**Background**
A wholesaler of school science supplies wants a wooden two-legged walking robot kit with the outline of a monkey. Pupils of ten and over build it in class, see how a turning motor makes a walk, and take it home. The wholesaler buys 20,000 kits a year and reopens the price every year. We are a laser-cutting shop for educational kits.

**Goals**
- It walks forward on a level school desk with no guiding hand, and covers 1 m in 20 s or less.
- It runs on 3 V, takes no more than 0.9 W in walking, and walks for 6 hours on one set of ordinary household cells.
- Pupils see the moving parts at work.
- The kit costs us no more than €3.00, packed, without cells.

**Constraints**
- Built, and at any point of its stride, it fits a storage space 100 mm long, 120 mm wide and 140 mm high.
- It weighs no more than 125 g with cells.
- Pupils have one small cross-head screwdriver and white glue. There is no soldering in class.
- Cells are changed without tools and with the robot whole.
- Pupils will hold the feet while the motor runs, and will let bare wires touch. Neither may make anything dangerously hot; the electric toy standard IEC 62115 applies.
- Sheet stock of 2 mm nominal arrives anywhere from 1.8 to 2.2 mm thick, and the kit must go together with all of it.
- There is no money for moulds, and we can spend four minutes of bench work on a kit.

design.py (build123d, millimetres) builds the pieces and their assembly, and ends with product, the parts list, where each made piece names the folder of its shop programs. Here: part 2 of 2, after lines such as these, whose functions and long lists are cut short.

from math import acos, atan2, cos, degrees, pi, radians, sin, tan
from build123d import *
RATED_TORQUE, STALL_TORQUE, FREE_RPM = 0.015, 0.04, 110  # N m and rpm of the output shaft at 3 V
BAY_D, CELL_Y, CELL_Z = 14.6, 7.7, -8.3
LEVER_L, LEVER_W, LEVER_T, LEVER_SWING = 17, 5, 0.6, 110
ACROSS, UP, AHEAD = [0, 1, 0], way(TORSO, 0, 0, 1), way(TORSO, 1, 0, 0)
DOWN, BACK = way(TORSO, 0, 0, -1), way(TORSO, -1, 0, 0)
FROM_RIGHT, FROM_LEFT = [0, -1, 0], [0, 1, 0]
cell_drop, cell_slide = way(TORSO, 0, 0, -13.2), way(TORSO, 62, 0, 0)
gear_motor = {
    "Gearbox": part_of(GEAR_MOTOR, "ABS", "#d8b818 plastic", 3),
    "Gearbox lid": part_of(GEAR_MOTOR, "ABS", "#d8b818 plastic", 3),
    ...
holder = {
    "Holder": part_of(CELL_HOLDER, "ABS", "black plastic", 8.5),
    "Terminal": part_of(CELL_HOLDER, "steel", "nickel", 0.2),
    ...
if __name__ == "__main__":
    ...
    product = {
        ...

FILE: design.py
        "order": [
            {"put": [f"{name}-{n + 1}" for name in gear_motor for n in range(2 if name in ("Motor magnet", "Motor brush") else 1)]},
            {"put": ["Floor plate-1"], "from": DOWN, "travel": 10},
            {"group": "right side", "steps": [{"put": ["Side plate-1"]}, {"put": ["Doubler-1"], "from": FROM_RIGHT, "travel": 10}]},
            {"put": ["@right side"], "from": FROM_RIGHT, "travel": 15},
            {"group": "left side", "steps": [{"put": ["Side plate-2"]}, {"put": ["Doubler-2"], "from": FROM_LEFT, "travel": 10}]},
            {"put": ["@left side"], "from": FROM_LEFT, "travel": 15},
            {"put": ["Face plate-1"], "from": AHEAD, "travel": 15},
            {"put": ["Face plate-2"], "from": BACK, "travel": 15},
            *[{"put": [name], "from": FROM_RIGHT, "travel": 15} for name in ("Shoulder bar-1", "Short screw-1", "Short screw-2", "Crank spacer-1", "Crank disc-1", "Crank disc-2")],
            *[{"put": [name], "from": FROM_LEFT, "travel": 15} for name in ("Shoulder bar-2", "Short screw-3", "Short screw-4", "Crank spacer-2", "Crank disc-3", "Crank disc-4")],
            {"put": ["Foam pad-1", "Foam pad-2"], "from": DOWN, "travel": 15},
            {"group": "supply", "steps": [
                {"put": [f"{name}-{n + 1}" for name in holder for n in range(2 if name in ("Terminal", "Cell spring") else 1)]},
                {"put": ["Fuse-1"], "from": UP, "travel": 10},
            ]},
            {"put": ["@supply"], "from": DOWN, "travel": 20},
            # Each shoulder screw goes through its leg's slot, and the spacer is pushed onto it from behind, before the leg goes on
            {"group": "right leg", "steps": [
                {"put": ["Leg-1"]},
                {"put": ["Foot-1", "Foot-2", "Long screw-1"], "from": FROM_RIGHT, "travel": 35},
                {"put": ["Spacer-1"], "from": FROM_LEFT, "travel": 10},
            ]},
            *[{"put": [name], "from": FROM_RIGHT, "travel": 45} for name in ("@right leg", "Crank screw-1")],
            {"group": "left leg", "steps": [
                {"put": ["Leg-2"]},
                {"put": ["Foot-3", "Foot-4", "Long screw-2"], "from": FROM_LEFT, "travel": 35},
                {"put": ["Spacer-2"], "from": FROM_RIGHT, "travel": 10},
            ]},
            *[{"put": [name], "from": FROM_LEFT, "travel": 45} for name in ("@left leg", "Crank screw-2")],
            # The cells go in and come out with the legs on: between holder and toes, on the side that the open lever leaves free
            {"put": ["Cell-1"], "path": [cell_drop, [0, 2 * CELL_Y, 0], cell_slide]},
            {"put": ["Cell-2"], "path": [cell_drop, cell_slide]},
        ],
        "show": [{"move": {"switch": LEVER_SWING}, "seconds": 1}, {"move": {"crank": 1440}, "seconds": 4, "steady": True}, {"move": {"switch": 0}, "seconds": 1}],
        "spec": {"grams": 110, "size": [None, None, 115], "volts": 3, "watts": 0.9, "run_hours": 6,  # the mass, with cells, is an estimate
                 "loads": [{"joint": "crank", "newton_metres": STALL_TORQUE}]},
    }
